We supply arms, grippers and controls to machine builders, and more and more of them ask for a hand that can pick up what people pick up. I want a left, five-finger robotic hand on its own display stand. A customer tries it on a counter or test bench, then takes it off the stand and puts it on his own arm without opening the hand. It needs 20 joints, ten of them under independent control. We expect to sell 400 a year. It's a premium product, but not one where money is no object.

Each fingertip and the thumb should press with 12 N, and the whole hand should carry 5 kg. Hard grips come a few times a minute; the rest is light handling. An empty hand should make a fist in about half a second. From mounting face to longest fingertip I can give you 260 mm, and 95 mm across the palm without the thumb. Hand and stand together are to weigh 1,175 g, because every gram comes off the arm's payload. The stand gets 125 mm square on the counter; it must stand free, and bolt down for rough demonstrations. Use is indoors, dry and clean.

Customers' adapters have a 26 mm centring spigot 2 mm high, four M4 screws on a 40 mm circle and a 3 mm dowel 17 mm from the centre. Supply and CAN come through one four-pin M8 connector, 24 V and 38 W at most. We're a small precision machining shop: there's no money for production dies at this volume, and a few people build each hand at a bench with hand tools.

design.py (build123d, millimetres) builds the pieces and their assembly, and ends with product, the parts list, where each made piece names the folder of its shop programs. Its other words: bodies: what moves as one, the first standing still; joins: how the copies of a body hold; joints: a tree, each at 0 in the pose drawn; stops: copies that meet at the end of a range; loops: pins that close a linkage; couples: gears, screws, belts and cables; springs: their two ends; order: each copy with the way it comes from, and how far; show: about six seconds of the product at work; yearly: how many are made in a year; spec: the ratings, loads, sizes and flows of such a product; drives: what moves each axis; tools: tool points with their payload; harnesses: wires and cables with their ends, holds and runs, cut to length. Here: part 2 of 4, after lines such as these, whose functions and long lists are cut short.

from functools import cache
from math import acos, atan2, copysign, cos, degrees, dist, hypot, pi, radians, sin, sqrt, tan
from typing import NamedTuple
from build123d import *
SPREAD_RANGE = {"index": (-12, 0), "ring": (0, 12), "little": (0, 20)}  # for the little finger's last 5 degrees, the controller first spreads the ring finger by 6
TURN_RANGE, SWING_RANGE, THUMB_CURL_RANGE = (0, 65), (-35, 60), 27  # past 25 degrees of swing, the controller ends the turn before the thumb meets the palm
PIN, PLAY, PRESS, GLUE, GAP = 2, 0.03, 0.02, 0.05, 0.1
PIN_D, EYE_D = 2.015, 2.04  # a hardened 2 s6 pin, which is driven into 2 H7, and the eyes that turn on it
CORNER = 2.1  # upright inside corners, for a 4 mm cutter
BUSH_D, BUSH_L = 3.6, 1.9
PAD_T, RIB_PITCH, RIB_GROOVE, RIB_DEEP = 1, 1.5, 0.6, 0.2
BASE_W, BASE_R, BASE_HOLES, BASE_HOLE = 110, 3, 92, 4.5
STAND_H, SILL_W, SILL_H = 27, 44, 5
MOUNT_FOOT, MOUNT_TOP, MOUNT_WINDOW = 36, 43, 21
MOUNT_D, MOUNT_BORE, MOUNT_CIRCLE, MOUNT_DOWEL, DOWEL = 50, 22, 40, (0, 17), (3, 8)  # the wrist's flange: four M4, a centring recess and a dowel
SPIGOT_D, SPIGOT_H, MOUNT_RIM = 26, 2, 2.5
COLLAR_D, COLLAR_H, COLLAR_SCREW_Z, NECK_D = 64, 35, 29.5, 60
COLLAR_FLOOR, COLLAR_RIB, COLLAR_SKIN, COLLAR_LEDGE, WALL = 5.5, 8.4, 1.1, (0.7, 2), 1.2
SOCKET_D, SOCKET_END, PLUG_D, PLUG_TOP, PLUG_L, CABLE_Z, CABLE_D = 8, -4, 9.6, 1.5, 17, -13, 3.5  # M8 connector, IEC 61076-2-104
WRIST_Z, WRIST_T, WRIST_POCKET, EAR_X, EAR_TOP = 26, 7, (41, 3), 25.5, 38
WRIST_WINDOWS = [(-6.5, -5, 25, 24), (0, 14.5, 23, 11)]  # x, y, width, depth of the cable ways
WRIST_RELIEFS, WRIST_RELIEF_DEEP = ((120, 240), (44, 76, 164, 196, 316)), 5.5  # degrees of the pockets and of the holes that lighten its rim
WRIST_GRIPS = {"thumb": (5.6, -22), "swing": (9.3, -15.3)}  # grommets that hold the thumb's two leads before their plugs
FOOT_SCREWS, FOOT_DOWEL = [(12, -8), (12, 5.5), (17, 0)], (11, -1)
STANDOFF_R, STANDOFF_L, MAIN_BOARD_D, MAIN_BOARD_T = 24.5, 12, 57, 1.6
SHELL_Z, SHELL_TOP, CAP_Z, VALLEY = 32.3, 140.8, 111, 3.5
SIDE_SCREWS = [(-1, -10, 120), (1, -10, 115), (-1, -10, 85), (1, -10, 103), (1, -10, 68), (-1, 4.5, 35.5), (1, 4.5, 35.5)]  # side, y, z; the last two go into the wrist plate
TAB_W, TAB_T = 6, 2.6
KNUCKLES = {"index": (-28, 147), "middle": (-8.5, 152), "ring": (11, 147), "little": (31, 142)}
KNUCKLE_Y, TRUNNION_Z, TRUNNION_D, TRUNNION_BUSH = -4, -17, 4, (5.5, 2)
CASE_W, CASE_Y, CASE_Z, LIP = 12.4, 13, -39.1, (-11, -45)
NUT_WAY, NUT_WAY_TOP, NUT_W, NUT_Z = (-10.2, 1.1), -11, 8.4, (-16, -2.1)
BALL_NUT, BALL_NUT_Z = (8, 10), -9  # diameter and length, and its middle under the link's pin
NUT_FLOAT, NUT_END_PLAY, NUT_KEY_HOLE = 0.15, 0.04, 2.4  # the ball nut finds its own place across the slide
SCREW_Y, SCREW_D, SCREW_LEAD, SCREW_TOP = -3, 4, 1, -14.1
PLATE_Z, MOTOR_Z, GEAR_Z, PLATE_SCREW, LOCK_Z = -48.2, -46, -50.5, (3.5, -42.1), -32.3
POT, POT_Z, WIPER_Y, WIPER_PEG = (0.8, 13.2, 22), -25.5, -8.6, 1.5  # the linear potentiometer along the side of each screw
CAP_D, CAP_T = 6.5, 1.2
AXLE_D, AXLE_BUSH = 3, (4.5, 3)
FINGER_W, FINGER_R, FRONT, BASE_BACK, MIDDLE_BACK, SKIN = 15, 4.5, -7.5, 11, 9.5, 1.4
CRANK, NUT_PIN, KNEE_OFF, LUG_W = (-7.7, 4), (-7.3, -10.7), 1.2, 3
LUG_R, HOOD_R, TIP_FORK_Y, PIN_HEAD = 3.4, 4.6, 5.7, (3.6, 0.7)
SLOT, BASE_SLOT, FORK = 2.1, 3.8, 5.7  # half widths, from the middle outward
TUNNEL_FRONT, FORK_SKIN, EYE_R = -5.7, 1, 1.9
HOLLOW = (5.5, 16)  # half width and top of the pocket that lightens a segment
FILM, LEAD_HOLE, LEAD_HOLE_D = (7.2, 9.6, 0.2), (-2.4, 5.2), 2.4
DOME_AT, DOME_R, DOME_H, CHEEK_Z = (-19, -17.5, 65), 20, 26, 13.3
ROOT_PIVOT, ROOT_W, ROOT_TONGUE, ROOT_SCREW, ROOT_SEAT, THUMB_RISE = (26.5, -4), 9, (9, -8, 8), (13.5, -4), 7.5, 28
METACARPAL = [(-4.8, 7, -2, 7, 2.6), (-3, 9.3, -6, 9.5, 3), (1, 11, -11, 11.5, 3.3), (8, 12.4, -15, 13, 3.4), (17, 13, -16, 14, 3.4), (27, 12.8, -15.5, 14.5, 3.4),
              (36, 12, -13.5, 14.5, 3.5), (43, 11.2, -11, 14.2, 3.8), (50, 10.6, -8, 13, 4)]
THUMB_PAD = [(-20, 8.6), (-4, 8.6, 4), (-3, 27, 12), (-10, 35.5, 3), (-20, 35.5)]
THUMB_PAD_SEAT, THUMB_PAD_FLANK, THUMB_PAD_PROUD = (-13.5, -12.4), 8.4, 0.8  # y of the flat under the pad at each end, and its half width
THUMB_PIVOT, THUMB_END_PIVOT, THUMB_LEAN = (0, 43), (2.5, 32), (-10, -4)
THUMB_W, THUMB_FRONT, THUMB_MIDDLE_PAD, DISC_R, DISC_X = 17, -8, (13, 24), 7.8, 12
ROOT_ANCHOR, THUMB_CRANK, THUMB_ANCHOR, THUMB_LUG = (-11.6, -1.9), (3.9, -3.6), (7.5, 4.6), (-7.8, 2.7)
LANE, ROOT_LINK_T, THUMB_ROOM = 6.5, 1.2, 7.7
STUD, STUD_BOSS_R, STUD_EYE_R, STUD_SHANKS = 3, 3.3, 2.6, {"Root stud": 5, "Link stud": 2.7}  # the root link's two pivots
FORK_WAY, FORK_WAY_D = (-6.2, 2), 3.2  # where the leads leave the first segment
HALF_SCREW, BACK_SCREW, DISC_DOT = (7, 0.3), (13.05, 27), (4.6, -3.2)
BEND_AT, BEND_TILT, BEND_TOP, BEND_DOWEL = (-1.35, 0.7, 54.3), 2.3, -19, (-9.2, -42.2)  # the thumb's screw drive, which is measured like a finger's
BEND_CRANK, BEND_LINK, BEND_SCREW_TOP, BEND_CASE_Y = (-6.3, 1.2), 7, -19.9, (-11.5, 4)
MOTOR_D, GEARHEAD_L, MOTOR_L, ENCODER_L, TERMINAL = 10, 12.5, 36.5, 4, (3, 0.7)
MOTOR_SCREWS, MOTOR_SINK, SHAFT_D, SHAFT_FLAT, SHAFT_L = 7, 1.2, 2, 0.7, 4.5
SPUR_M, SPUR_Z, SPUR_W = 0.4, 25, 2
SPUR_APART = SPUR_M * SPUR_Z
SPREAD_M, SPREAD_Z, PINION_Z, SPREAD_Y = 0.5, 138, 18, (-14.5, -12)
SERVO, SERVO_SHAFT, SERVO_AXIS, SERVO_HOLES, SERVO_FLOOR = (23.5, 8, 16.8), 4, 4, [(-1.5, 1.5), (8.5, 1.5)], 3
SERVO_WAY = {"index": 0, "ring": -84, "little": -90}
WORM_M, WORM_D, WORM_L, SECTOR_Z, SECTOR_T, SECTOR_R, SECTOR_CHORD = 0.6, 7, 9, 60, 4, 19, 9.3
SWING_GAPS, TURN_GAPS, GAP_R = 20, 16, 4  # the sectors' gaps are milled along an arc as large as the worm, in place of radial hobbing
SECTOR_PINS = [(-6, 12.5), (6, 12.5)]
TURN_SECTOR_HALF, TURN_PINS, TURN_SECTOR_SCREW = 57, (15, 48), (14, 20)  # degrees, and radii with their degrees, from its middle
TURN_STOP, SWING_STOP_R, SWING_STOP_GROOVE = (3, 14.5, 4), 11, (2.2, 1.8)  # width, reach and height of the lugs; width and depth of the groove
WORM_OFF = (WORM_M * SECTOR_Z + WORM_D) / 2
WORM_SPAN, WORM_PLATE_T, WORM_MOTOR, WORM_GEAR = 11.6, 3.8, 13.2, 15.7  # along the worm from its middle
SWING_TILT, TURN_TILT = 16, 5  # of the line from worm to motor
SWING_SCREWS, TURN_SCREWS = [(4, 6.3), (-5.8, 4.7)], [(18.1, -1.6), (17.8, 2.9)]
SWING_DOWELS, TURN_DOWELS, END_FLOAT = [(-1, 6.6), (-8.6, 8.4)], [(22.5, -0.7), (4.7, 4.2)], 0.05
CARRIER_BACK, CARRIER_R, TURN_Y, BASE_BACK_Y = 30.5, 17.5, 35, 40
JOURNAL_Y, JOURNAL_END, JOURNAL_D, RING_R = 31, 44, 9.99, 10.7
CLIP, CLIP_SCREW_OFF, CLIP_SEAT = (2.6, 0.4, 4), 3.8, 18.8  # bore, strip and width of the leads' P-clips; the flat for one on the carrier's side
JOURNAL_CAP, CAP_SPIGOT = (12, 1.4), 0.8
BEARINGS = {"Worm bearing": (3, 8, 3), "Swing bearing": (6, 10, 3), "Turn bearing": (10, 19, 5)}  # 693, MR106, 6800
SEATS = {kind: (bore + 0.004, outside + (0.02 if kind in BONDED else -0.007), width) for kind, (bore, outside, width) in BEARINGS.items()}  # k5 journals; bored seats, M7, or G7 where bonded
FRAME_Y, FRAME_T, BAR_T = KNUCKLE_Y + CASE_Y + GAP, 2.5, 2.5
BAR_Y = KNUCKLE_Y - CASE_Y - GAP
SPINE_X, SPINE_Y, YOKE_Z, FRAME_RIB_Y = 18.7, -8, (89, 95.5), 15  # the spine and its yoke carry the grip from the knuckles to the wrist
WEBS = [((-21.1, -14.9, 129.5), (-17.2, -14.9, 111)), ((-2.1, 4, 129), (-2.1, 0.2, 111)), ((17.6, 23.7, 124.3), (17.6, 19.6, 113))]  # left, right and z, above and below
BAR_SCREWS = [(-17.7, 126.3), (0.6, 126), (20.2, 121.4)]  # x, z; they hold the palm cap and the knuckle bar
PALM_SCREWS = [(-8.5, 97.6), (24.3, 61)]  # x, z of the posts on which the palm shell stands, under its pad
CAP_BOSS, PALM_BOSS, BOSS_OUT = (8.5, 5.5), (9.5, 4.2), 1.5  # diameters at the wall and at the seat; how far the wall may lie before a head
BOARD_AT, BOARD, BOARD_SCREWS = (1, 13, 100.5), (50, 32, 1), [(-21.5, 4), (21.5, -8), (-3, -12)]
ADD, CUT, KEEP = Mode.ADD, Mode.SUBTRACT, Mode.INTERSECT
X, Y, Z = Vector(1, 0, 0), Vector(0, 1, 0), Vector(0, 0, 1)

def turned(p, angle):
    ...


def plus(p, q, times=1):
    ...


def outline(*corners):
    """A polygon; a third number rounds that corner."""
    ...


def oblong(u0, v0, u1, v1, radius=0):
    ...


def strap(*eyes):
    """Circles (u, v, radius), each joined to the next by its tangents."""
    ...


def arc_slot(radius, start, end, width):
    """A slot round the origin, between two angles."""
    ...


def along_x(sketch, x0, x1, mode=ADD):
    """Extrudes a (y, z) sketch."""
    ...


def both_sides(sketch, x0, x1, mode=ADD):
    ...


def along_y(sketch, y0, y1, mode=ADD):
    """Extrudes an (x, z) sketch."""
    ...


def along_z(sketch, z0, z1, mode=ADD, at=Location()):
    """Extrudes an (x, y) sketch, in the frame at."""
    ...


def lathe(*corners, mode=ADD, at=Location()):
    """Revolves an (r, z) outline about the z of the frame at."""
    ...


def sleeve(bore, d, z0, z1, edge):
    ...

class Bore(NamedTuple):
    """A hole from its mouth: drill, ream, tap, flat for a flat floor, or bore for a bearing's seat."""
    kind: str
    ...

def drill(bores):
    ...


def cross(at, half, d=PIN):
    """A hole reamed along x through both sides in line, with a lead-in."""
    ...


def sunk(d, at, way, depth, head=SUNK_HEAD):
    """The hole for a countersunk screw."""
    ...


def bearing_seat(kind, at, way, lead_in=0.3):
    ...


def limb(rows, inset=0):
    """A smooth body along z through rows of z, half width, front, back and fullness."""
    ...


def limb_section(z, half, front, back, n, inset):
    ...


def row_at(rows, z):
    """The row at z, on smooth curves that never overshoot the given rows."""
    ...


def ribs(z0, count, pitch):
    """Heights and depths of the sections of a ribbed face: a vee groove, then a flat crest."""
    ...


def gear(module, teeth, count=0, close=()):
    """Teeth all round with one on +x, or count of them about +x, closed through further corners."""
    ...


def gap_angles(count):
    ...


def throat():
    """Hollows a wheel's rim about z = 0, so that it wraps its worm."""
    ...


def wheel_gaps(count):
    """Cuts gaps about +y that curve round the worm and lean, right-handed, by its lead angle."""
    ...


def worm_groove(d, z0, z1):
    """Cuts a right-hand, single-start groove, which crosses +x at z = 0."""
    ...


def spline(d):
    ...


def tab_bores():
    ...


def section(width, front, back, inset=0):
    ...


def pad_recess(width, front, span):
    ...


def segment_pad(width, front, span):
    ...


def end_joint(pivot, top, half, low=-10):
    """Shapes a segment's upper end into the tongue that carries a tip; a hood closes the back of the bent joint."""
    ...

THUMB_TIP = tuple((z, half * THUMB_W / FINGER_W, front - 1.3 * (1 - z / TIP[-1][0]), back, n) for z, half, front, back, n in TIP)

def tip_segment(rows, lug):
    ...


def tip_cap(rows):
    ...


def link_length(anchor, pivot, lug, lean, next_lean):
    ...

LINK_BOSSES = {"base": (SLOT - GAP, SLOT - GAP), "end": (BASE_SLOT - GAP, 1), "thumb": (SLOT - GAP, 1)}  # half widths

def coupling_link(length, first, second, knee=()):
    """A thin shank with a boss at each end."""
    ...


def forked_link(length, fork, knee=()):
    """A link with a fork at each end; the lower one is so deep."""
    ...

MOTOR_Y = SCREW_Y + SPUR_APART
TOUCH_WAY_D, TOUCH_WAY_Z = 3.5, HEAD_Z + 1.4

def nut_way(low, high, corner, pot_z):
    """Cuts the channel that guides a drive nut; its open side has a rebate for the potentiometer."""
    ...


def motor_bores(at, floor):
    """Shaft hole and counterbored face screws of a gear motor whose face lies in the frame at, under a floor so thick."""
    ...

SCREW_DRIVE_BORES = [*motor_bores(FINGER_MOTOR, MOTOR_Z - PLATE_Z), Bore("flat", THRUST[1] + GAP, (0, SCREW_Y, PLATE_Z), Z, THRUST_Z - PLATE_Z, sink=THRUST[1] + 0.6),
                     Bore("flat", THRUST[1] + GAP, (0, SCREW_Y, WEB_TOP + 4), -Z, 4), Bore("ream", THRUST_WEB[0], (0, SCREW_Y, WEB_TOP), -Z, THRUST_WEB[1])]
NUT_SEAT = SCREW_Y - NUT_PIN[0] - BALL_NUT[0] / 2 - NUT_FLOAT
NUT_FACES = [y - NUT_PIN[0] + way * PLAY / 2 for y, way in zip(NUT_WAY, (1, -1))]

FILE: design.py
NUT_BORES = [cross((0, 0), LUG_W / 2), Bore("ream", PIN, (0, NUT_SEAT, BALL_NUT_Z), -Y, NUT_SEAT - NUT_FACES[0], sink=PIN + 0.4),
             Bore("drill", WIPER_PEG, (-NUT_W / 2, WIPER_Y - NUT_PIN[0], BALL_NUT_Z), X, 2, blind=True)]


def make_drive_nut():
    """The ball nut floats between its two jaws. It slides between the front and back wall of its way, which take the link's tilt; the origin is on its pin."""
    y, half, r = SCREW_Y - NUT_PIN[0], (BALL_NUT[1] + NUT_END_PLAY) / 2, SCREW_D / 2 + 0.15
    with BuildPart() as nut:
        along_x(oblong(NUT_FACES[0], NUT_Z[0], NUT_FACES[1], NUT_Z[1], 0.4), -NUT_W / 2, NUT_W / 2)
        along_x(strap((0, 0, 2)) + oblong(-2, NUT_Z[1], 2, 0), -LUG_W / 2, LUG_W / 2)
        along_x(oblong(NUT_SEAT, BALL_NUT_Z - half, 12, BALL_NUT_Z + half), -NUT_W, NUT_W, CUT)
        along_z(strap((0, y, r), (0, 12, r)), *NUT_Z, CUT)
        drill(NUT_BORES)
    return nut.part


def end_bores(length, d=1.6, depth=3.2):
    return [Bore("tap", d, (0, 0, s * length / 2), -s * Z, depth, blind=True) for s in (1, -1)]


def make_axle():
    with BuildPart() as axle:
        sleeve(0, AXLE_D - PLAY, -FINGER_W / 2, FINGER_W / 2, 0.2)
        drill(end_bores(FINGER_W))
    return axle.part


def axle_cap_outline():
    return [(0.85, 0), (CAP_D / 2, 0), (CAP_D / 2, 0.6), (CAP_D / 2 - 0.8, CAP_T), (1.4, CAP_T), (1.4, CAP_T / 2), (0.85, CAP_T / 2)]


def make_axle_cap():
    with BuildPart() as cap:
        lathe(*axle_cap_outline())
    return cap.part


def make_joint_bush():
    with BuildPart() as bush:
        sleeve(EYE_D, BUSH_D + PRESS, 0, BUSH_L, 0.15)
    return bush.part


def make_tip_bush():
    """Runs through both lugs of an end joint, and is the spring's arbor between them."""
    with BuildPart() as bush:
        sleeve(EYE_D, BUSH_D + PRESS, 0, 2 * (SLOT + BUSH_L), 0.15)
    return bush.part


def joint_pin_outline():
    """The origin is under its round head."""
    r, R, high, end = PIN_D / 2, PIN_HEAD[0] / 2, PIN_HEAD[1], 0.2 - FINGER_W
    return [(0, end), (r - 0.2, end), (r, end + 0.2), (r, 0), (R, 0), (R, high - 0.5), (R - 0.5, high), (0, high)]


def make_joint_pin():
    with BuildPart() as pin:
        lathe(*joint_pin_outline())
    return pin.part


def make_trunnion_bush():
    with BuildPart() as bush:
        sleeve(TRUNNION_D, TRUNNION_BUSH[0] + PRESS, 0, TRUNNION_BUSH[1], 0.15)
    return bush.part


def make_spread_pinion():
    with BuildPart() as pinion:
        along_z(gear(SPREAD_M, PINION_Z) - spline(SERVO_SHAFT + PLAY), 0, SPREAD_Y[1] - SPREAD_Y[0])
    return pinion.part


# ---------------------------------------------------------------- thumb

# A worm drive's frame has its origin in the worm's middle, z along it toward the spur gears, and x toward the motor.
SWING_DRIVE = Plane((0, WORM_OFF, 0), x_dir=(0, *turned((0, 1), -SWING_TILT)), z_dir=-X).location  # in the carrier
TURN_DRIVE = Plane((WORM_OFF, TURN_Y, 0), x_dir=(*turned((1, 0), -TURN_TILT), 0), z_dir=Z).location  # in the thumb base
TURN_SECTOR = Pos(0, TURN_Y, 0) * Rot(0, -90 - sum(TURN_RANGE) / 2, 0) * Rot(-90, 0, 0)  # in the carrier
SWING_MID = sum(SWING_RANGE) / 2
ROOT_AT = Rot(0, 0, 180 - SWING_MID)  # in the dome
BEND_DRIVE = Pos(BEND_AT) * Rot(-BEND_TILT, 0, 0)  # in the first segment
BEND_POT_Z = BEND_TOP - POT[2] / 2
ROOT_STUD = plus(ROOT_PIVOT, turned(ROOT_ANCHOR, THUMB_RISE - 90))
ROOT_LINK = round(link_length(ROOT_ANCHOR, THUMB_PIVOT, THUMB_CRANK, 0, THUMB_LEAN[0]), 1)
THUMB_LINK = round(link_length(THUMB_ANCHOR, THUMB_END_PIVOT, THUMB_LUG, *THUMB_LEAN), 1)
LEAD_WAY_Z, LEAD_WAY_D, DOME_BORE, GROOVE_WAY, PIVOT_D, PIVOT_TOP, PIVOT_FLANGE = 1.5, 4.2, 8.4, 45, 7, 16.8, (8.6, 16.1)


def spot(at, *p):
    return tuple((at * Pos(*p)).position)


def plate_screw_bores(at, screws, dowels):
    way = -at.z_axis.direction
    return [*(Bore("tap", 2, spot(at, *p, WORM_SPAN), way, 5, blind=True) for p in screws), *(Bore("ream", PIN, spot(at, *p, WORM_SPAN), way, 2.2, blind=True, sink=PIN + 0.4) for p in dowels)]


def worm_plate_bores(screws, dowels):
    top = WORM_SPAN + WORM_PLATE_T
    return [*motor_bores(Pos(SPUR_APART, 0, WORM_MOTOR), top - WORM_MOTOR), bearing_seat("Worm bearing", (0, 0, WORM_SPAN), Z), Bore("drill", 6, (0, 0, WORM_SPAN), Z, WORM_PLATE_T),
            *(Bore("drill", 2.2, (*p, WORM_SPAN), Z, WORM_PLATE_T) for p in screws), *(Bore("ream", PIN, (*p, WORM_SPAN), Z, WORM_PLATE_T) for p in dowels)]


def worm_plate(screws, dowels, web):
    with BuildPart() as plate:
        along_z(strap((0, 0, 4.95), (SPUR_APART, 0, 5.9)) + web, WORM_SPAN, WORM_SPAN + WORM_PLATE_T)
        along_z(strap((SPUR_APART, 0, (MOTOR_D + GAP) / 2)), WORM_SPAN, WORM_MOTOR, CUT)
        drill(worm_plate_bores(screws, dowels))
    return plate.part


def make_swing_plate():
    rim = [SWING_SCREWS[1], *SWING_DOWELS[::-1], SWING_SCREWS[0]]
    return worm_plate(SWING_SCREWS, SWING_DOWELS, strap((0, 0, 2.1), *((*p, 2.1) for p in rim), (SPUR_APART + 1, 3, 2.1)) + outline((0, 0), *rim, (SPUR_APART, 0)))


def make_turn_plate():
    rim = [(SPUR_APART + 2, -1), TURN_SCREWS[0], TURN_DOWELS[0], TURN_SCREWS[1], (SPUR_APART, 3.2)]
    return worm_plate(TURN_SCREWS, TURN_DOWELS, strap(*((*p, 2.1) for p in rim)) + outline(*rim) + strap((0, 3, 1.8), (*TURN_DOWELS[1], 1.8), (SPUR_APART, 4, 1.8)))


def worm_shaft_outline(stock=0):
    """The far journal slides into its bearing, and its shoulder stays clear, so that the plate's screws don't load the balls."""
    journal, _, width = SEATS["Worm bearing"]
    far, near, stub = (d / 2 + stock for d in (BEARINGS["Worm bearing"][0] - PRESS, journal, SHAFT_D))
    R, end, shoulder = WORM_D / 2 + WORM_M, WORM_SPAN + width, END_FLOAT - WORM_SPAN
    return [(0, -end), (far - 0.3, -end), (far, 0.3 - end), (far, shoulder), (2.1, shoulder), (2.1, -WORM_L / 2), (R, -WORM_L / 2), (R, WORM_L / 2), (2.1, WORM_L / 2),
            (2.1, WORM_SPAN), (near, WORM_SPAN), (near, WORM_GEAR), (stub, WORM_GEAR), (stub, WORM_GEAR + SPUR_W), (0, WORM_GEAR + SPUR_W)]


def make_worm_shaft():
    with BuildPart() as shaft:
        lathe(*worm_shaft_outline(), at=Rot(0, 0, 100))
        worm_groove(WORM_D, -WORM_L / 2, WORM_L / 2)
        along_z(oblong(-2, SHAFT_FLAT, 2, 2), WORM_GEAR, 20, CUT)
    return shaft.part


SECTOR_BORES = [Bore("ream", PIN, (*p, SECTOR_T / 2), -Z, SECTOR_T, sink=PIN + 0.4) for p in SECTOR_PINS]
TURN_FOOT = CARRIER_BACK - TURN_Y
TURN_PIN_SPOTS, TURN_SCREW_SPOT = [turned((0, TURN_PINS[0]), side * TURN_PINS[1]) for side in (1, -1)], turned((0, TURN_SECTOR_SCREW[0]), TURN_SECTOR_SCREW[1])
TURN_SECTOR_BORES = [*(Bore("ream", PIN, (*p, SECTOR_T / 2), -Z, SECTOR_T / 2 - TURN_FOOT, sink=PIN + 0.4) for p in TURN_PIN_SPOTS), sunk(2, (*TURN_SCREW_SPOT, SECTOR_T / 2), -Z, SECTOR_T / 2 - TURN_FOOT),
                     *(Bore("drill", 3.2, (*turned((0, TURN_SECTOR_SCREW[0]), a), SECTOR_T / 2), -Z, SECTOR_T / 2 - TURN_FOOT) for a in (0, -17, -34))]  # the last three lighten it


def wedge(half):
    """So many degrees to each side of +y."""
    return outline((0, 0), turned((0, 50), -half), (0, 50), turned((0, 50), half))


def worm_sector_blank():
    with BuildPart() as blank:
        along_z(strap((0, 0, SECTOR_R)) & wedge(gap_angles(SWING_GAPS)[-1]) & oblong(-20, SECTOR_CHORD, 20, 20), -SECTOR_T / 2, SECTOR_T / 2)
        throat()
        drill(SECTOR_BORES)
    return blank.part


def make_worm_sector():
    with BuildPart() as sector:
        add(worm_sector_blank())
        wheel_gaps(SWING_GAPS)
    return sector.part


def turn_sector_blank():
    with BuildSketch() as arc:
        add((strap((0, 0, SECTOR_R)) - strap((0, 0, RING_R + 0.3))) & wedge(TURN_SECTOR_HALF))
        fillet(arc.vertices().group_by(Axis.Y)[0], 1.6)
    with BuildPart() as blank:
        along_z(arc.sketch, -SECTOR_T / 2, SECTOR_T / 2)
        throat()
        along_z(arc.sketch & strap((0, 0, CARRIER_R)), TURN_FOOT, -SECTOR_T / 2)
        drill(TURN_SECTOR_BORES)
    return blank.part


def make_turn_sector():
    """Stands on the carrier's back, round the ring of its bearings; its ends meet the ring's lugs half a degree past the turn's range."""
    with BuildPart() as sector:
        add(turn_sector_blank())
        wheel_gaps(TURN_GAPS)
    return sector.part


FAR_SEAT = WORM_SPAN + SEATS["Worm bearing"][2]


def far_seat(at):
    """The seat of a worm's far bearing, and the relief that frees its inner ring."""
    way = -at.z_axis.direction
    return [bearing_seat("Worm bearing", spot(at, 0, 0, -WORM_SPAN), way, 0), Bore("flat", 5.6, spot(at, 0, 0, -FAR_SEAT), way, 0.4)]


CLIPS = {"thumb": Rot(0, 0, GROOVE_WAY) * Pos(11.5, 0, PIVOT_TOP) * Rot(0, 0, 90), "swing": Pos(CLIP_SEAT, 19.6, -1.3) * Rot(0, 90, 0)}  # in the carrier
JOURNAL_TIP = JOURNAL_END - CAP_SPIGOT - 2 * GAP
CARRIER_BORES = [
    *(Bore("flat", PIVOT_FLANGE[0] + 0.4, (0, 0, s * DOME_R), -s * Z, DOME_R - PIVOT_FLANGE[1]) for s in (1, -1)),
    Bore("ream", PIVOT_D, (0, 0, PIVOT_FLANGE[1]), -Z, 2 * PIVOT_FLANGE[1]),
    Bore("flat", MOTOR_D + 0.2, spot(SWING_DRIVE, SPUR_APART, 0, WORM_SPAN), X, 2 * WORM_SPAN), Bore("flat", MOTOR_D + 0.2, spot(SWING_DRIVE, SPUR_APART, 0, -DOME_R), -X, DOME_R - WORM_SPAN + 1),
    Bore("drill", 5, (-WORM_SPAN, 23, -13), X, 21, blind=True),  # lightens
    *far_seat(SWING_DRIVE), *plate_screw_bores(SWING_DRIVE, SWING_SCREWS, SWING_DOWELS),
    *(Bore("ream", PIN, spot(TURN_SECTOR, *p, TURN_FOOT), -Y, 2.2, blind=True) for p in TURN_PIN_SPOTS),
    Bore("tap", 2, spot(TURN_SECTOR, *TURN_SCREW_SPOT, TURN_FOOT), -Y, 4.2, blind=True),
    Bore("tap", 2, spot(CLIPS["thumb"], CLIP_SCREW_OFF, 0, 0), -Z, PIVOT_TOP - CHEEK_Z), Bore("tap", 2, spot(CLIPS["swing"], CLIP_SCREW_OFF, 0, 0), -X, 3.9, blind=True),
    Bore("tap", 3, (0, JOURNAL_TIP, 0), -Y, 6.6, blind=True), Bore("ream", PIN, (0, SWING_STOP_R, -PIVOT_TOP), Z, PIVOT_TOP - CHEEK_Z, sink=PIN + 0.4),
]


def carrier_outline():
    """(r, y) of the turned blank behind its half ball, with the finished journal and its lead-in."""
    r, shoulder = JOURNAL_D / 2, JOURNAL_CAP[0] / 2
    return [(0, 0), (DOME_R, 0), (DOME_R, 22), (CARRIER_R, CARRIER_BACK), (shoulder, CARRIER_BACK), (shoulder, JOURNAL_Y), (r, JOURNAL_Y), (r, JOURNAL_TIP - 0.5), (r - 0.3, JOURNAL_TIP), (0, JOURNAL_TIP)]


def carrier_blank():
    with BuildPart() as blank:
        Sphere(DOME_R, arc_size2=0, align=None, rotation=(-90, 0, 0))
        lathe(*carrier_outline(), at=Rot(-90, 0, 0))
    return blank.part


def make_thumb_carrier():
    """Turns about y; its two cheeks complete the dome's ball above and below."""
    with BuildPart() as carrier:
        add(carrier_blank())
        for side in (1, -1):  # flats that lighten the cheeks inside the palm
            along_x(oblong(6, side * PIVOT_TOP, 40, side * 30), -25, 25, CUT)
        for floor, end in ((16.8, 25), (DOME_R + 0.4, WORM_SPAN)):  # room of the dome
            along_x(oblong(-30, -CHEEK_Z, floor, CHEEK_Z, 4.1), -25, end, CUT)
        along_z(oblong(-25, 15.5, -WORM_SPAN, 40), -25, 25, CUT)  # seat of the motor plate
        along_x(strap((WORM_OFF - 3, 0, 4.6), (WORM_OFF, 0, 4.6), (*spot(SWING_DRIVE, SPUR_APART, 0, 0)[1:], 4.6)), -WORM_SPAN, WORM_SPAN, CUT)  # room of the worm
        along_z(strap((0, 0, CORNER), (*turned((20, 0), GROOVE_WAY), CORNER)), PIVOT_TOP, 25, CUT)  # groove of the thumb's lead
        along_z(oblong(CLIP_SEAT, 15, 25, 40), -CHEEK_Z, CHEEK_Z, CUT)  # seat of a clip
        drill(CARRIER_BORES)
    return carrier.part


DOME_BORES = [
    *(Bore("ream", PIN, (*p, DOME_H / 2), -Z, DOME_H, sink=PIN + 0.4) for p in SECTOR_PINS),
    Bore("flat", 7, (0, 10.2, DOME_H / 2), -Z, 9),  # lightens
    Bore("drill", LEAD_WAY_D, spot(ROOT_AT, 0, ROOT_TONGUE[0], LEAD_WAY_Z), -ROOT_AT.y_axis.direction, 6),
    Bore("flat", 5.8, spot(ROOT_AT, 17, *ROOT_SCREW), -ROOT_AT.x_axis.direction, 9.5),
    Bore("drill", 3.2, spot(ROOT_AT, ROOT_SEAT, *ROOT_SCREW), -ROOT_AT.x_axis.direction, 3),
]


def dome_blank():
    _, seat, width = SEATS["Swing bearing"]
    half = DOME_H / 2
    with BuildPart() as blank:
        Sphere(DOME_R, rotation=(0, 0, 90))
        along_z(oblong(-25, -25, 25, 25) - strap((0, 0, DOME_BORE / 2)), -half, half, KEEP)
        for s in (1, -1):
            lathe((0, s * half), (seat / 2 + 0.3, s * half), (seat / 2, s * (half - 0.3)), (seat / 2, s * (half - width)), (0, s * (half - width)), mode=CUT)
    return blank.part

def make_thumb_dome():
    """Swings about z; the worm sector lies toward +y. The groove in its lower face meets the carrier's pin half a degree past each end of the swing."""
    half, sweep = DOME_H / 2, SWING_RANGE[1] - SWING_RANGE[0]
    with BuildPart() as dome:
        add(dome_blank())
        along_z(oblong(-25, SECTOR_CHORD, 25, 25), -SECTOR_T / 2 - PLAY, SECTOR_T / 2 + PLAY, CUT)
        revolve(Rot(0, 0, 24) * (Plane.XZ * strap((WORM_OFF, 0, 4.6))), Axis.Z, 132, mode=CUT)  # way of the worm
        along_z(arc_slot(10.2, -42, 20, 8) + arc_slot(10.2, 160, 195, 8), 3 - half, half, CUT)  # pockets under the upper cheek
        along_z(arc_slot(SWING_STOP_R, 90 - sweep / 2, 90 + sweep / 2, SWING_STOP_GROOVE[0]), -half, SWING_STOP_GROOVE[1] - half, CUT)
        socket, (y, z) = ROOT_AT * Rot(-90, 0, 0), ROOT_STUD
        along_z(oblong(-ROOT_W / 2, ROOT_TONGUE[1], ROOT_W / 2, ROOT_TONGUE[2], CORNER), ROOT_TONGUE[0], 25, CUT, socket)
        along_z(oblong(-2, -z - STUD_EYE_R - 0.3, LANE + 2.7, -z + STUD_EYE_R + 0.3, CORNER), y - STUD_EYE_R - 1.3, 25, CUT, socket)  # room of the root's boss
        drill(DOME_BORES)
    return dome.part


def dome_pivot_outline():
    """It is pressed in until its flange meets the carrier; its journal slides into the bearing, and its shoulder stays clear."""
    bore, _, width = BEARINGS["Swing bearing"]
    r, journal, R, (flange, seat) = LEAD_WAY_D / 2, (bore - PRESS) / 2, (PIVOT_D + PRESS) / 2, PIVOT_FLANGE
    low, shoulder = DOME_H / 2 - width, DOME_H / 2 + END_FLOAT
    return [(r, low), (journal - 0.3, low), (journal, low + 0.3), (journal, shoulder), (R - 0.2, shoulder), (R, shoulder + 0.3), (R, seat), (flange / 2, seat), (flange / 2, PIVOT_TOP), (r, PIVOT_TOP)]


def make_dome_pivot():
    with BuildPart() as pivot:
        lathe(*dome_pivot_outline())
    return pivot.part


JOURNAL_CAP_BORE = sunk(3, (0, 0, JOURNAL_CAP[1]), -Z, JOURNAL_CAP[1] + CAP_SPIGOT)


def make_journal_cap():
    with BuildPart() as cap:
        sleeve(0, JOURNAL_CAP[0], 0, JOURNAL_CAP[1], 0.2)
        along_z(strap((0, 0, (JOURNAL_D - GAP) / 2)), -CAP_SPIGOT, 0)
        drill([JOURNAL_CAP_BORE])
    return cap.part


SPACER_L = JOURNAL_END - JOURNAL_Y - 2 * BEARINGS["Turn bearing"][2]


def make_bearing_spacer():
    """The cap's screw clamps the inner rings through it; the outer rings are bonded where they then stand, flush with their seat's ends."""
    with BuildPart() as spacer:
        sleeve(BEARINGS["Turn bearing"][0] + GLUE, JOURNAL_CAP[0], 0, SPACER_L, 0.1)
    return spacer.part


BASE_FOOT_Y = FRAME_Y + FRAME_T - DOME_AT[1]
BASE_SEAT_Y = BASE_FOOT_Y + 3.5
BASE_SCREWS, BASE_DOWELS, BASE_END = [(42, -4.6), (42, 1.4)], [(43.5, -9.2), (43.5, 6.2)], 46.5  # x, z from the dome's centre
THUMB_BASE_BORES = [
    Bore("flat", MOTOR_D + 0.2, spot(TURN_DRIVE, SPUR_APART, 0, WORM_SPAN), -Z, 2 * WORM_SPAN + 4.6), *far_seat(TURN_DRIVE), *plate_screw_bores(TURN_DRIVE, TURN_SCREWS, TURN_DOWELS),
    *(Bore("flat", d, (x, BASE_BACK_Y, z), -Y, BASE_BACK_Y - BASE_SEAT_Y) for d, spots in ((4.8, BASE_SCREWS), (3, BASE_DOWELS)) for x, z in spots),
    *(Bore(kind, d, (x, BASE_FOOT_Y, z), Y, BASE_SEAT_Y - BASE_FOOT_Y) for kind, d, spots in (("drill", 2.6, BASE_SCREWS), ("ream", PIN, BASE_DOWELS)) for x, z in spots),
    bearing_seat("Turn bearing", (0, JOURNAL_Y, 0), Y)._replace(depth=JOURNAL_END - JOURNAL_Y + 0.3),  # both seats are bored in one pass
]


def make_thumb_base():
    """Carries the thumb's two turning bearings and its worm, behind the frame; the origin is the dome's centre."""
    web, seat, (wide, reach, high) = TURN_Y + SECTOR_T / 2 + 0.4, SEATS["Turn bearing"][1] / 2, TURN_STOP
    with BuildSketch() as lugs:
        add([strap((0, 0, RING_R)), oblong(-wide, -reach, 0, reach)])
        fillet(lugs.vertices().filter_by(lambda corner: corner.X < 1 and abs(corner.Y) < reach - 1), 1.55)
    with BuildPart() as base:
        along_y(lugs.sketch, JOURNAL_Y, JOURNAL_Y + high)
        along_y(strap((0, 0, RING_R)), JOURNAL_Y, JOURNAL_END)
        along_y(outline((0, -RING_R), (12, -WORM_SPAN), (28, -WORM_SPAN), (28, WORM_SPAN), (12, WORM_SPAN), (0, RING_R)), web, BASE_BACK_Y)
        along_y(oblong(0, -8, 36, 8, 3), BASE_BACK_Y, JOURNAL_END)
        along_y(oblong(RING_R, -8, 36, 8, 3), JOURNAL_END, JOURNAL_END + 0.8)  # rib behind the worm and the motor
        along_y(oblong(23.5, 0, 29.5, WORM_SPAN), BASE_BACK_Y, BASE_BACK_Y + 0.6)  # wall of the dowel
        along_z(outline((WORM_OFF + 3, BASE_FOOT_Y), (BASE_END, BASE_FOOT_Y), (BASE_END, 34.5), (42, 38.3), (38, BASE_BACK_Y), (WORM_OFF + 3, BASE_BACK_Y)), -WORM_SPAN, WORM_SPAN)
        along_z(strap((WORM_OFF, TURN_Y, 4.5)), -WORM_SPAN, WORM_SPAN, CUT)
        along_z(outline((WORM_OFF - 5, TURN_Y - 5, 4), (28, TURN_Y - 5), (28, BASE_BACK_Y), (WORM_OFF - 5, BASE_BACK_Y)), -WORM_SPAN - 4.4, -WORM_SPAN)
        along_z(oblong(WORM_OFF, 20, 33.8, TURN_Y), -WORM_SPAN, WORM_SPAN, CUT)
        drill(THUMB_BASE_BORES)
        lathe((0, JOURNAL_END - 0.4), (seat - 0.1, JOURNAL_END - 0.4), (seat + 0.3, JOURNAL_END), (0, JOURNAL_END), mode=CUT, at=Rot(-90, 0, 0))  # lead-in of the rear bearing
    return base.part


ROOT_HALF = ROOT_W / 2 - PLAY
ROOT_BORES = [cross(ROOT_PIVOT, ROOT_HALF, AXLE_BUSH[0]), Bore("ream", STUD, (LANE, *ROOT_STUD), -X, STUD_SHANKS["Root stud"], blind=True),
              Bore("tap", 3, (ROOT_HALF, *ROOT_SCREW), -X, ROOT_W), Bore("drill", LEAD_WAY_D, (0, ROOT_TONGUE[0], LEAD_WAY_Z), Y, 19)]


def make_thumb_root():
    """The bracket between dome and first segment; y points along the thumb. The root link's stud stands in the tongue itself, and in a boss on its side."""
    y, low, high = ROOT_TONGUE
    with BuildPart() as boss:
        along_x(strap(*((*plus(ROOT_STUD, (along, 0)), STUD_EYE_R) for along in (-1, 0.6))), 0, LANE)
        along_z(outline((0, DOME_R + 0.5), (4.4, 23), (0, 23)), low, 2 * high, CUT)  # clears the drive's gear
    with BuildPart() as root:
        along_y(oblong(-ROOT_HALF, low + PLAY, ROOT_HALF, high - PLAY, CORNER + 0.1), y, DOME_R + 0.5)
        along_x(strap((*ROOT_PIVOT, 3.5)) + oblong(DOME_R, ROOT_PIVOT[1] - 3.5, ROOT_PIVOT[0], ROOT_PIVOT[1] + 3.5), -ROOT_HALF, ROOT_HALF)
        add(boss.part)
        drill(ROOT_BORES)
    return root.part


@cache
def thumb_pad_room():
    low, high = THUMB_PAD[0], THUMB_PAD[-1]
    with BuildPart() as room:
        along_x(outline(low, (THUMB_PAD_SEAT[0], low[1], 1.55), (THUMB_PAD_SEAT[1], high[1], 1.55), high), -20, 20)
        both_sides(outline(*THUMB_PAD), THUMB_PAD_FLANK, 20)
    return room.part


@cache
def ribbed_thumb():
    levels = [(6, 0), *ribs(10.5, 16, RIB_PITCH), (37, 0)]
    return Solid.make_loft([limb_section(*row_at(METACARPAL, z), deep - THUMB_PAD_PROUD) for z, deep in levels], ruled=True)


def make_thumb_pad():
    with BuildPart() as pad:
        add(thumb_pad_room())
        add(ribbed_thumb(), mode=KEEP)
    return pad.part


THUMB_FORK = THUMB_W / 2 + GAP
THUMB_AXLE = THUMB_FORK + TRUNNION_BUSH[1]
HALF_SEAT, BACK_SEAT = 4, 4.8
DOWEL_SPOT = spot(BEND_DRIVE, 0, *BEND_DOWEL)[1:]
DOWEL_LUG_X = LANE - 2 * GAP  # the outer half holds the drive's dowel in a lug, which ends under the root link


def half_bores(side):
    way, anchor = side * X, plus(THUMB_PIVOT, THUMB_ANCHOR)
    bores = [Bore("ream", AXLE_D, (side * (ROOT_W / 2 + GAP), 0, 0), way, 7.5), Bore("flat", CAP_D + 0.3, (side * DISC_X, 0, 0), -way, DISC_X - FINGER_W / 2),
             Bore("ream", TRUNNION_BUSH[0], (side * THUMB_FORK, *THUMB_PIVOT), way, DISC_X - THUMB_FORK), Bore("flat", CAP_D + 0.3, (side * DISC_X, *THUMB_PIVOT), -way, DISC_X - THUMB_AXLE),
             Bore("ream", PIN, (side * THUMB_FORK, *anchor), way, 2.4)]
    flank, mouth = CASE_W / 2 + GLUE + side * BEND_AT[0], DOWEL_LUG_X if side > 0 else THUMB_PAD_FLANK
    bores += [Bore("ream", PIN, (side * mouth, *DOWEL_SPOT), -way, mouth - flank, sink=PIN + 0.4),
              Bore("drill", 1.2, (side * DISC_X, *plus(THUMB_PIVOT, DISC_DOT)), -way, 0.8, blind=True)]
    if side > 0:
        return [*bores, Bore("tap", 2, (0, *HALF_SCREW), X, 4.7, blind=True), Bore("drill", 1.6, (0, *HALF_SCREW), X, 11),
                Bore("drill", 1.7, (0, *BACK_SCREW), X, BACK_SEAT), Bore("flat", 2.7, (13, *BACK_SCREW), -X, 13 - BACK_SEAT)]
    return [*bores, Bore("tap", 1.6, (0, *BACK_SCREW), -X, 3.9, blind=True), Bore("drill", 2.2, (0, *HALF_SCREW), -X, HALF_SEAT), Bore("flat", 4.1, (-13, *HALF_SCREW), X, 13 - HALF_SEAT)]


def thumb_half(side):
    """One half of the thumb's first segment, which houses the bend drive."""
    z = THUMB_PIVOT[1]
    drive = Pos(*BEND_AT[1:]) * Rot(0, 0, -BEND_TILT)
    beside = lambda x: BEND_AT[0] + side * x
    (front, back), r, wheel = BEND_CASE_Y, MOTOR_D / 2 + GAP, SPUR_M * (SPUR_Z / 2 + 1) + 0.3
    with BuildPart() as half:
        add(limb(tuple(METACARPAL)))
        along_x(outline((-20, 12), (-4, -4.5), (-4, -6), (20, -6), (20, z + 4), (11, z + 7.2, 3), (5.6, z + 6.8, 1.5), (0, z), (-8, z - 4.6), (-20, z - 6)), side * GAP / 2, side * 20, KEEP)
        lathe((0, THUMB_FORK), (DISC_R, THUMB_FORK), (DISC_R, DISC_X, 0.8), (0, DISC_X), at=Pos(0, *THUMB_PIVOT) * Rot(0, 90 * side, 0))
        add(thumb_pad_room(), mode=CUT)
        along_x(drive * oblong(front - PLAY, MOTOR_Z + 0.4, back + PLAY, BEND_TOP + 1.6, 1.55), 0, beside(CASE_W / 2 + GLUE), CUT)  # case of the drive
        along_x(drive * oblong(SCREW_Y - wheel - 0.3, GEAR_Z - 0.4, back + PLAY, CASE_Z, 1.55), 0, beside(CASE_W / 2 + GLUE), CUT)  # its screw's gear
        along_x(drive * oblong(front + 1, BEND_TOP - 3, back, BEND_TOP + 8), 0, beside(NUT_W / 2 + 0.2), CUT)  # its link
        along_x(drive * oblong(0, GEAR_Z, MOTOR_Y + r, MOTOR_Z + MOTOR_L + 2.4, 1.55), 0, beside(r + GAP), CUT)  # motor
        for high, deep in ((wheel, 3.3), (4.6, wheel)):  # its gear
            along_x(drive * oblong(0, GEAR_Z - 0.4, MOTOR_Y + high, MOTOR_Z, 1.05), 0, beside(deep), CUT)
        if side < 0:  # way of the leads
            along_x(strap(*((*p, FORK_WAY_D / 2) for p in (FORK_WAY, (0.5, 10), (0.5, 34)))) + strap((0.5, 10, 1.6), (8.8, 19, 1.6)), 0, -9.6, CUT)
        along_x(strap((0, 0, 4)) + outline((0, 0), (4, -1.5), (4, -9), (-20, -9), (-20, 8), (-4, 8, CORNER)), 0, side * (ROOT_W / 2 + GAP), CUT)  # fork over the root
        along_x(strap((0, z, 7.7)) + outline((-20, z - 4.6), (0, z - 4.6), (9.8, z + 2.5, CORNER), (10.6, z + 12), (-20, z + 12)), 0, side * THUMB_FORK, CUT)  # fork over the next segment
        if side > 0:  # lane of the root link
            lane = outline((-16, -1), (-7.7, -1), (-6.1, 7), (7, z - 2), (0, z - 2), (-13.2, 7))
            with BuildSketch(mode=Mode.PRIVATE) as round_lug:
                add(lane)
                with Locations(Location(DOWEL_SPOT, 180)):
                    Circle(EYE_R, mode=CUT)
                fillet(round_lug.vertices().sort_by_distance((*DOWEL_SPOT, 0))[:2], 1.05)
            along_x(round_lug.sketch, 0, DOWEL_LUG_X, CUT)
            along_x(lane + strap((*DOWEL_SPOT, CORNER)), DOWEL_LUG_X, THUMB_FORK, CUT)  # and the way to the lug from outside
            along_x(strap(*((*plus(THUMB_PIVOT, turned(THUMB_CRANK, a)), STUD_BOSS_R + 0.3) for a in (-12, 8, 28, 48))), 0, THUMB_FORK, CUT)
            along_x(oblong(-6, 9, 9, 33, 3), 0, 9.6, CUT)  # lightens
        drill(half_bores(side))
    return half.part


def make_thumb_outer_half():
    return thumb_half(1)


def make_thumb_inner_half():
    return thumb_half(-1)


THUMB_MIDDLE_BORES = [cross((0, 0), THUMB_W / 2, TRUNNION_D), Bore("ream", STUD, (LANE, *THUMB_CRANK), -X, LANE - BASE_SLOT), cross(THUMB_END_PIVOT, SLOT + BUSH_L, BUSH_D),
                      Bore("ream", PIN, (BEND_AT[0] + LUG_W / 2, *BEND_CRANK), -X, LUG_W)]


def make_thumb_middle():
    half = THUMB_W / 2
    with BuildPart() as segment:
        along_z(section(THUMB_W, THUMB_FRONT, MIDDLE_BACK), 0, 37)
        along_x(outline((-7.1, 0), (4.4, 0), (4.4, 7.9, CORNER), (11, 9.8), (11, 37), (-9, 37), (-9, 10)), -half, half, KEEP)
        along_x(strap((0, 0, 7.1)), -half, half)
        along_x(strap((*THUMB_CRANK, STUD_BOSS_R)), BASE_SLOT, LANE)
        along_x(strap((0, 0, 3.4)) + outline((-9, -3), (0, 0), (2, 3.2), (9, 6.5), (9, -9), (-9, -9)), LANE, half, CUT)  # lane of the root link
        along_z(oblong(2 * BEND_AT[0] - BASE_SLOT, -12, BASE_SLOT, 12), -8, THUMB_ROOM, CUT)  # room of the motor's end
        along_x(strap((*BEND_CRANK, 1.55), (-12, BEND_CRANK[1], 1.55)), -half, half, CUT)  # way of the crank's pin
        y, z = BEND_CRANK
        along_x(strap((y, z, 2)) + outline((y - 2, z), (y + 2, z), (y + 2, THUMB_ROOM), (THUMB_FRONT, THUMB_ROOM)), BEND_AT[0] - LUG_W / 2, BEND_AT[0] + LUG_W / 2)  # crank
        add(pad_recess(THUMB_W, THUMB_FRONT, THUMB_MIDDLE_PAD), mode=CUT)
        end_joint(THUMB_END_PIVOT, THUMB_MIDDLE_PAD[1], half, THUMB_MIDDLE_PAD[0])
        along_z(oblong(-SLOT, y + 2.1, SLOT, MIDDLE_BACK - SKIN, SLOT - 0.05), 0, HOLLOW[1], CUT)
        drill(THUMB_MIDDLE_BORES)
    return segment.part


def make_thumb_middle_pad():
    return segment_pad(THUMB_W, THUMB_FRONT, THUMB_MIDDLE_PAD)


def make_thumb_tip():
    return tip_segment(THUMB_TIP, THUMB_LUG)


def make_thumb_cap():
    return tip_cap(THUMB_TIP)


def make_thumb_link():
    return coupling_link(THUMB_LINK, *LINK_BOSSES["thumb"], [(1.3, 6, 1)])


def root_link_outline():
    return strap((0, 0, STUD_EYE_R), (0, 5, 1.3), (0, ROOT_LINK - 3, 1.3), (0, ROOT_LINK, STUD_EYE_R))


ROOT_LINK_BORES = [Bore("ream", STUD + EYE_D - PIN, (ROOT_LINK_T, 0, z), -X, ROOT_LINK_T) for z in (0, ROOT_LINK)]


def make_root_link():
    with BuildPart() as link:
        along_x(root_link_outline(), 0, ROOT_LINK_T)
        drill(ROOT_LINK_BORES)
    return link.part


def stud_outline(name):
    """Hardened, and ground to s6 like the pins."""
    r, neck, shank = (STUD + PIN_D - PIN) / 2, ROOT_LINK_T + 2 * GAP, STUD_SHANKS[name]
    return [(0, -shank), (r - 0.15, -shank), (r, 0.15 - shank), (r, neck), (2.1, neck), (2.1, neck + 0.5), (0, neck + 0.5)]


def make_stud(name):
    with BuildPart() as stud:
        lathe(*stud_outline(name))
    return stud.part


def make_thumb_axle():
    with BuildPart() as axle:
        sleeve(0, TRUNNION_D - PLAY, -THUMB_AXLE - GAP, THUMB_AXLE + GAP, 0.3)
        drill(end_bores(2 * (THUMB_AXLE + GAP)))
    return axle.part


BEND_CASE_BORES = [*SCREW_DRIVE_BORES, Bore("ream", EYE_D, (-CASE_W / 2, *BEND_DOWEL), X, CASE_W),
                   Bore("flat", MOTOR_D + GAP, (0, MOTOR_Y, BEND_TOP), -Z, BEND_TOP - MOTOR_Z)]


def make_bend_case():
    """Holds the thumb's motor, screw bearings and nut in one piece."""
    with BuildPart() as case:
        along_z(oblong(-CASE_W / 2, BEND_CASE_Y[0], CASE_W / 2, BEND_CASE_Y[1]), MOTOR_Z + 2, BEND_TOP)
        along_z(strap((0, SCREW_Y, 5.2), (0, MOTOR_Y, 4.9)), PLATE_Z, MOTOR_Z)
        along_z(strap((0, SCREW_Y, 5.2), (0, MOTOR_Y, 4.9)) & oblong(-CASE_W, -12, CASE_W, BEND_CASE_Y[1]), MOTOR_Z, MOTOR_Z + 2)
        nut_way(CASE_Z, 0, 1.05, BEND_POT_Z)
        drill(BEND_CASE_BORES)
    return case.part


def make_bend_link():
    return forked_link(BEND_LINK, 3)


# ---------------------------------------------------------------- frame, wrist and stand

TRUNNIONS = [(x, z + TRUNNION_Z) for x, z in KNUCKLES.values()]
FOOT_Z = WRIST_Z + WRIST_T


def servo_at(finger):
    """The frame of a spread servo: on its top face, z along its shaft toward the palm, x along its case."""
    x, z = plus(KNUCKLES[finger], turned((0, -SPREAD_M * (SPREAD_Z + PINION_Z) / 2), -sum(SPREAD_RANGE[finger]) / 2))
    return Pos(x, KNUCKLE_Y + SPREAD_Y[1] + 0.5, z + TRUNNION_Z) * Rot(90, 0, 0) * Rot(0, 0, SERVO_WAY[finger])


FINGER_BOARD = Plane(BOARD_AT, x_dir=-X, z_dir=Y).location
YOKE_Y = KNUCKLE_Y + SPREAD_Y[1] + 0.5 + SERVO[2]
SERVO_SCREWS = [spot(servo_at(finger), *p, 0)[::2] for finger in SERVO_WAY for p in SERVO_HOLES]
FRAME_BORES = [
    *(Bore("ream", TRUNNION_BUSH[0], (x, FRAME_Y + FRAME_T, z), -Y, FRAME_T, sink=TRUNNION_BUSH[0] + 0.5) for x, z in TRUNNIONS),
    *(Bore("tap", 2.5, (x, BAR_Y, z), Y, 5.8, blind=True) for x, z in BAR_SCREWS), *(Bore("tap", 2, (x, BAR_Y, z), Y, 6.8, blind=True) for x, z in PALM_SCREWS),
    *(Bore("tap", 2, spot(FINGER_BOARD, u, v, 0), -Y, BOARD_AT[1] - FRAME_Y, blind=v < 0) for u, v in BOARD_SCREWS),
    *(Bore(kind, d, (x + DOME_AT[0], FRAME_Y + FRAME_T, z + DOME_AT[2]), -Y, depth, blind=True) for kind, d, depth, spots in (("tap", 2.5, 5.3, BASE_SCREWS), ("ream", PIN, 3.5, BASE_DOWELS)) for x, z in spots),
    *(Bore("drill", 2.1, (x, YOKE_Y, z), Y, SERVO_FLOOR) for x, z in SERVO_SCREWS), *(Bore("flat", 4.1, (x, FRAME_RIB_Y, z), -Y, FRAME_RIB_Y - YOKE_Y - SERVO_FLOOR) for x, z in SERVO_SCREWS),
    *(Bore("tap", 3, (*p, FOOT_Z), Z, 6) for p in FOOT_SCREWS), Bore("ream", PIN, (*FOOT_DOWEL, FOOT_Z), Z, 6, sink=PIN + 0.4),
]


def make_palm_frame():
    back, (low, high), sole = FRAME_Y + FRAME_T, YOKE_Z, FOOT_Z + 6
    under_little = high - KNUCKLES["ring"][1] + KNUCKLES["little"][1]
    edge = [(25.3, FOOT_Z), (25.3, 41, 7), (32.5, 60, 10)]
    arch = [(-32.5, low, 2), (-7, low, 8), (2, 80.2, 4), (SPINE_X, 80.2, 3.1)]  # round the thumb's carrier and motor
    plate = outline((8, FOOT_Z), *edge, (32.5, 123), (21, 126), (11, 130), (1, 131), (-8.5, 135), (-18, 130.5), (-28, 130), (-32.5, 122, 6), *arch, (SPINE_X, sole, 3.1), (8, sole))
    with BuildPart() as frame:
        along_y(plate + [strap((x, z, 4.2)) for x, z in TRUNNIONS], FRAME_Y, back)
        along_z(outline((8, -12, 3), (24, -12, 3), (25.3, SPINE_Y), (25.3, back), (8, back)), FOOT_Z, sole)  # foot
        along_y(outline((SPINE_X, FOOT_Z), *edge, (32.5, under_little), (12.4, under_little, 3.1), (12.4, high), (-2.4, high, 3.1), (-2.4, high + 5), (-14.6, high + 5), (-14.6, high, 3.1),
                        (-32.5, high), *arch, (SPINE_X, sole, 3.1), (15, sole), (15, FOOT_Z)), YOKE_Y, back)  # spine and yoke, on which the servos stand
        along_y(outline((SPINE_X, FOOT_Z), *edge, (32.5, under_little), (28.7, under_little), (28.7, 63.6, 3.1), (21.9, 63.6, 2), (21.9, sole, 3.1), (SPINE_X, sole)), SPINE_Y, back)  # rib of the spine
        for (x0, x1, top), (x2, x3, bottom) in WEBS:  # carry the knuckle bar
            along_y(outline((x0, top, 1), (x1, top, 1), (x3, bottom, 0.6), (x2, bottom, 0.6)), BAR_Y, back)
        (x0, z0), (x1, z1), r = *PALM_SCREWS, PALM_BOSS[1] / 2
        along_y(strap((x0 - 1, z0, r), (x0 + 1, z0, r)) + strap((x1, z1, r + 0.2), (x1 + 2, z1, r + 0.2)), BAR_Y, YOKE_Y)  # posts of the palm shell
        for rib in (((-32.5, low, 2), (-28, low), (-28, 96, 3.1), (-24.6, 99), (-24.6, 121, 1), (-30.5, 117, 1), (-32.5, 104)), ((32.5, 80), (30, 80), (28.4, 92, 3.1), (26.6, 95), (26.6, 119, 1), (32.5, 116, 1))):
            along_y(outline(*rib), back, FRAME_RIB_Y)  # beside the finger board
        along_y(oblong(-13, 118, -4, 129, 3.1) + oblong(6, 117, 15.5, 124.5, 3.1), FRAME_Y, back, CUT)  # windows between the webs
        along_y(oblong(-10, 20, SPINE_X, 83.6, 3.1), FRAME_Y, back, CUT)  # clears the turn drive
        for p in BOARD_SCREWS:
            along_z(strap((*p, 2.4)), FRAME_Y - BOARD_AT[1], 0, at=FINGER_BOARD)
        u, v = BOARD_SCREWS[0]
        along_z(oblong(u, v - 2.4, u - 6, v + 2.4), FRAME_Y - BOARD_AT[1], 0, at=FINGER_BOARD)
        drill(FRAME_BORES)
    return frame.part


LOCK_AT = plus(KNUCKLES["middle"], (0, LOCK_Z))
BAR_BORES = [*(Bore("ream", TRUNNION_BUSH[0], (x, BAR_Y - BAR_T, z), Y, BAR_T, sink=TRUNNION_BUSH[0] + 0.5) for x, z in TRUNNIONS),
             *(Bore("drill", 2.6, (x, BAR_Y - BAR_T, z), Y, BAR_T) for x, z in BAR_SCREWS), sunk(2, (LOCK_AT[0], BAR_Y - BAR_T, LOCK_AT[1]), Y, BAR_T)]


def knuckle_bar_outline():
    left, right, _ = BAR_SCREWS
    eyes = sorted((*p, 4.2) for p in TRUNNIONS + BAR_SCREWS)
    return strap(*eyes) + strap((*left, 3.5), (*LOCK_AT, 3.8), (*right, 3.5)) + outline(left, LOCK_AT, right, TRUNNIONS[1])


def make_knuckle_bar():
    with BuildPart() as bar:
        along_y(knuckle_bar_outline(), BAR_Y - BAR_T, BAR_Y)
        drill(BAR_BORES)
    return bar.part


COLLAR_WAYS = [Vector(*turned((1, 0), a)) for a in range(30, 360, 60)]
STANDOFFS = [turned((STANDOFF_R, 0), a) for a in (60, 180, 300)]
MOUNT_SPOTS = [turned((MOUNT_CIRCLE / 2, 0), a) for a in range(45, 360, 90)]
COLLAR_BORE = NECK_D + 2 * GAP
WRIST_D, WRIST_NECK = COLLAR_BORE - 2 * PLAY, NECK_D - 2 * WALL - 2 * PLAY
WRIST_BORES = [
    *(Bore("tap", 2, tuple(way * WRIST_D / 2 + Z * COLLAR_SCREW_Z), -way, 4.9, blind=True) for way in COLLAR_WAYS),
    *tab_bores()[-2:], *(Bore("flat", 5.5, (*turned((STANDOFF_R, 0), a), WRIST_Z), Z, WRIST_RELIEF_DEEP) for a in WRIST_RELIEFS[1]),
    *(Bore("tap", 2.5, (*p, FOOT_Z), -Z, WRIST_T) for p in STANDOFFS), *(Bore("drill", LEAD_WAY_D, (*p, FOOT_Z), -Z, WRIST_T, sink=LEAD_WAY_D + 0.4) for p in WRIST_GRIPS.values()),
    Bore("flat", 7, (*WRIST_GRIPS["thumb"], WRIST_Z), Z, 3.8),  # keeps the rim's edge off the lead
    *(Bore("drill", 3.2, (*p, FOOT_Z), -Z, WRIST_T - WRIST_POCKET[1]) for p in FOOT_SCREWS), Bore("ream", EYE_D, (*FOOT_DOWEL, FOOT_Z), -Z, WRIST_T - WRIST_POCKET[1], sink=PIN + 0.4),
]


def wrist_outline():
    """Its rim fits the collar and stands on the collar's ledge; the shells end on top of the rim."""
    R, r, (d, deep), top = WRIST_D / 2, WRIST_NECK / 2, WRIST_POCKET, SHELL_Z - GAP
    return [(0, WRIST_Z + deep), (d / 2, WRIST_Z + deep), (d / 2, WRIST_Z), (R - 0.2, WRIST_Z), (R, WRIST_Z + 0.2), (R, top), (r, top), (r, EAR_TOP - 0.3), (r - 0.3, EAR_TOP), (0, EAR_TOP)]

def make_wrist_plate():
    with BuildPart() as plate:
        lathe(*wrist_outline())
        ears = [oblong(side * EAR_X, y - TAB_W / 2, side * 40, y + TAB_W / 2) for side, y, _ in SIDE_SCREWS[-2:]]
        along_z(oblong(-35, -35, 35, 35) - ears, FOOT_Z, EAR_TOP, CUT)
        for x, y, w, d in WRIST_WINDOWS:
            along_z(oblong(x - w / 2, y - d / 2, x + w / 2, y + d / 2, 3.5), WRIST_Z, FOOT_Z, CUT)
        for a in WRIST_RELIEFS[0]:
            along_z(arc_slot(23, a - 13, a + 13, 9), WRIST_Z, WRIST_Z + WRIST_RELIEF_DEEP, CUT)
        drill(WRIST_BORES)
    return plate.part


COLLAR_BORES = [*(sunk(2, tuple(way * (COLLAR_D / 2 - GAP) + Z * COLLAR_SCREW_Z), -way, 2.2) for way in COLLAR_WAYS), *(Bore("tap", 4, (*p, 0), Z, COLLAR_FLOOR) for p in MOUNT_SPOTS),
                Bore("ream", DOWEL[0] + GLUE, (*MOUNT_DOWEL, 0), Z, COLLAR_FLOOR, sink=DOWEL[0] + 0.6)]


def collar_outline():
    r, R, hole, recess = COLLAR_BORE / 2, COLLAR_D / 2, SOCKET_D / 2 + 0.25, SPIGOT_H + 0.2
    ledge, under, wall = r - COLLAR_LEDGE[0], WRIST_Z - COLLAR_LEDGE[1], R - COLLAR_SKIN
    return [(hole, recess), (SPIGOT_D / 2, recess), (SPIGOT_D / 2, 0.3), (SPIGOT_D / 2 + 0.3, 0), (R - 0.6, 0), (R, 0.6), (R, COLLAR_H - 0.6), (R - 0.6, COLLAR_H),
            (r + 0.4, COLLAR_H), (r, COLLAR_H - 0.4), (r, WRIST_Z), (ledge, WRIST_Z), (ledge, under), (wall, under), (wall, COLLAR_FLOOR + 0.5), (ledge, COLLAR_FLOOR + 0.5),
            (ledge, COLLAR_FLOOR), (hole, COLLAR_FLOOR)]


def collar_blank():
    with BuildPart() as blank:
        lathe(*collar_outline())
    return blank.part


def make_collar():
    """Its floor is pocketed between the ribs that take the flange's screws and dowel."""
    apex = COLLAR_RIB / sqrt(2)
    with BuildSketch() as pocket:
        add(outline((0, -apex), (-COLLAR_D, -COLLAR_D - apex), (COLLAR_D, -COLLAR_D - apex)))
        Circle(COLLAR_BORE / 2 - COLLAR_LEDGE[0] - 0.2, mode=KEEP)
        Circle(SPIGOT_D / 2 + 2, mode=CUT)
        fillet(pocket.vertices(), 4.1)
    with BuildPart() as collar:
        add(collar_blank())
        for angle in (-90, 0, 90):
            along_z(pocket.sketch, COLLAR_SKIN, COLLAR_FLOOR, CUT, Rot(0, 0, angle))
        along_z(arc_slot(24.8, 66, 114, 8.6), COLLAR_SKIN, COLLAR_FLOOR, CUT)
        drill(COLLAR_BORES)
    return collar.part


GROMMETS = {"Tip grommet": (1.3, LEAD_HOLE_D, 2), "Thumb grommet": (2.1, LEAD_WAY_D, 3), "Fork grommet": (2.1, FORK_WAY_D, 3),
            "Pivot grommet": (3.5, LEAD_WAY_D, 7), "Knuckle grommet": (2.8, TOUCH_WAY_D, 3)}  # bore, diameter, length
MOUNT_BORES = [*(Bore("drill", BASE_HOLE, (*p, 0), -Z, STAND_H) for p in MOUNT_SPOTS), Bore("ream", DOWEL[0], (*MOUNT_DOWEL, 0), -Z, DOWEL[1] / 2, blind=True, sink=DOWEL[0] + 0.6)]


def make_mount():
    """Square in the stand and round at the collar, which it centres by a spigot; the supply plug lies between its legs."""
    foot, top, sill = MOUNT_FOOT / 2, MOUNT_TOP / 2, SILL_H - STAND_H
    half = [(foot, -STAND_H), (foot, sill), (top, -MOUNT_RIM, 1), (30, -MOUNT_RIM), (30, 0)]
    taper = outline(*half, *((-u, *rest) for u, *rest in half[::-1]))
    with BuildPart() as mount:
        sleeve(MOUNT_BORE, MOUNT_D, -STAND_H, 0, 0.3)
        along_x(taper, -30, 30, KEEP)
        along_y(taper, -30, 30, KEEP)
        sleeve(MOUNT_BORE, SPIGOT_D - GAP, -1, SPIGOT_H, 0.3)
        along_x(oblong(-MOUNT_WINDOW / 2, -STAND_H, MOUNT_WINDOW / 2, -MOUNT_RIM), -30, 30, CUT)
        drill(MOUNT_BORES)
    return mount.part


def base_outline():
    with BuildSketch() as plate:
        RectangleRounded(BASE_W, BASE_W, BASE_R)
        with GridLocations(BASE_HOLES, BASE_HOLES, 2, 2):
            Circle(BASE_HOLE / 2, mode=CUT)
    return plate.sketch
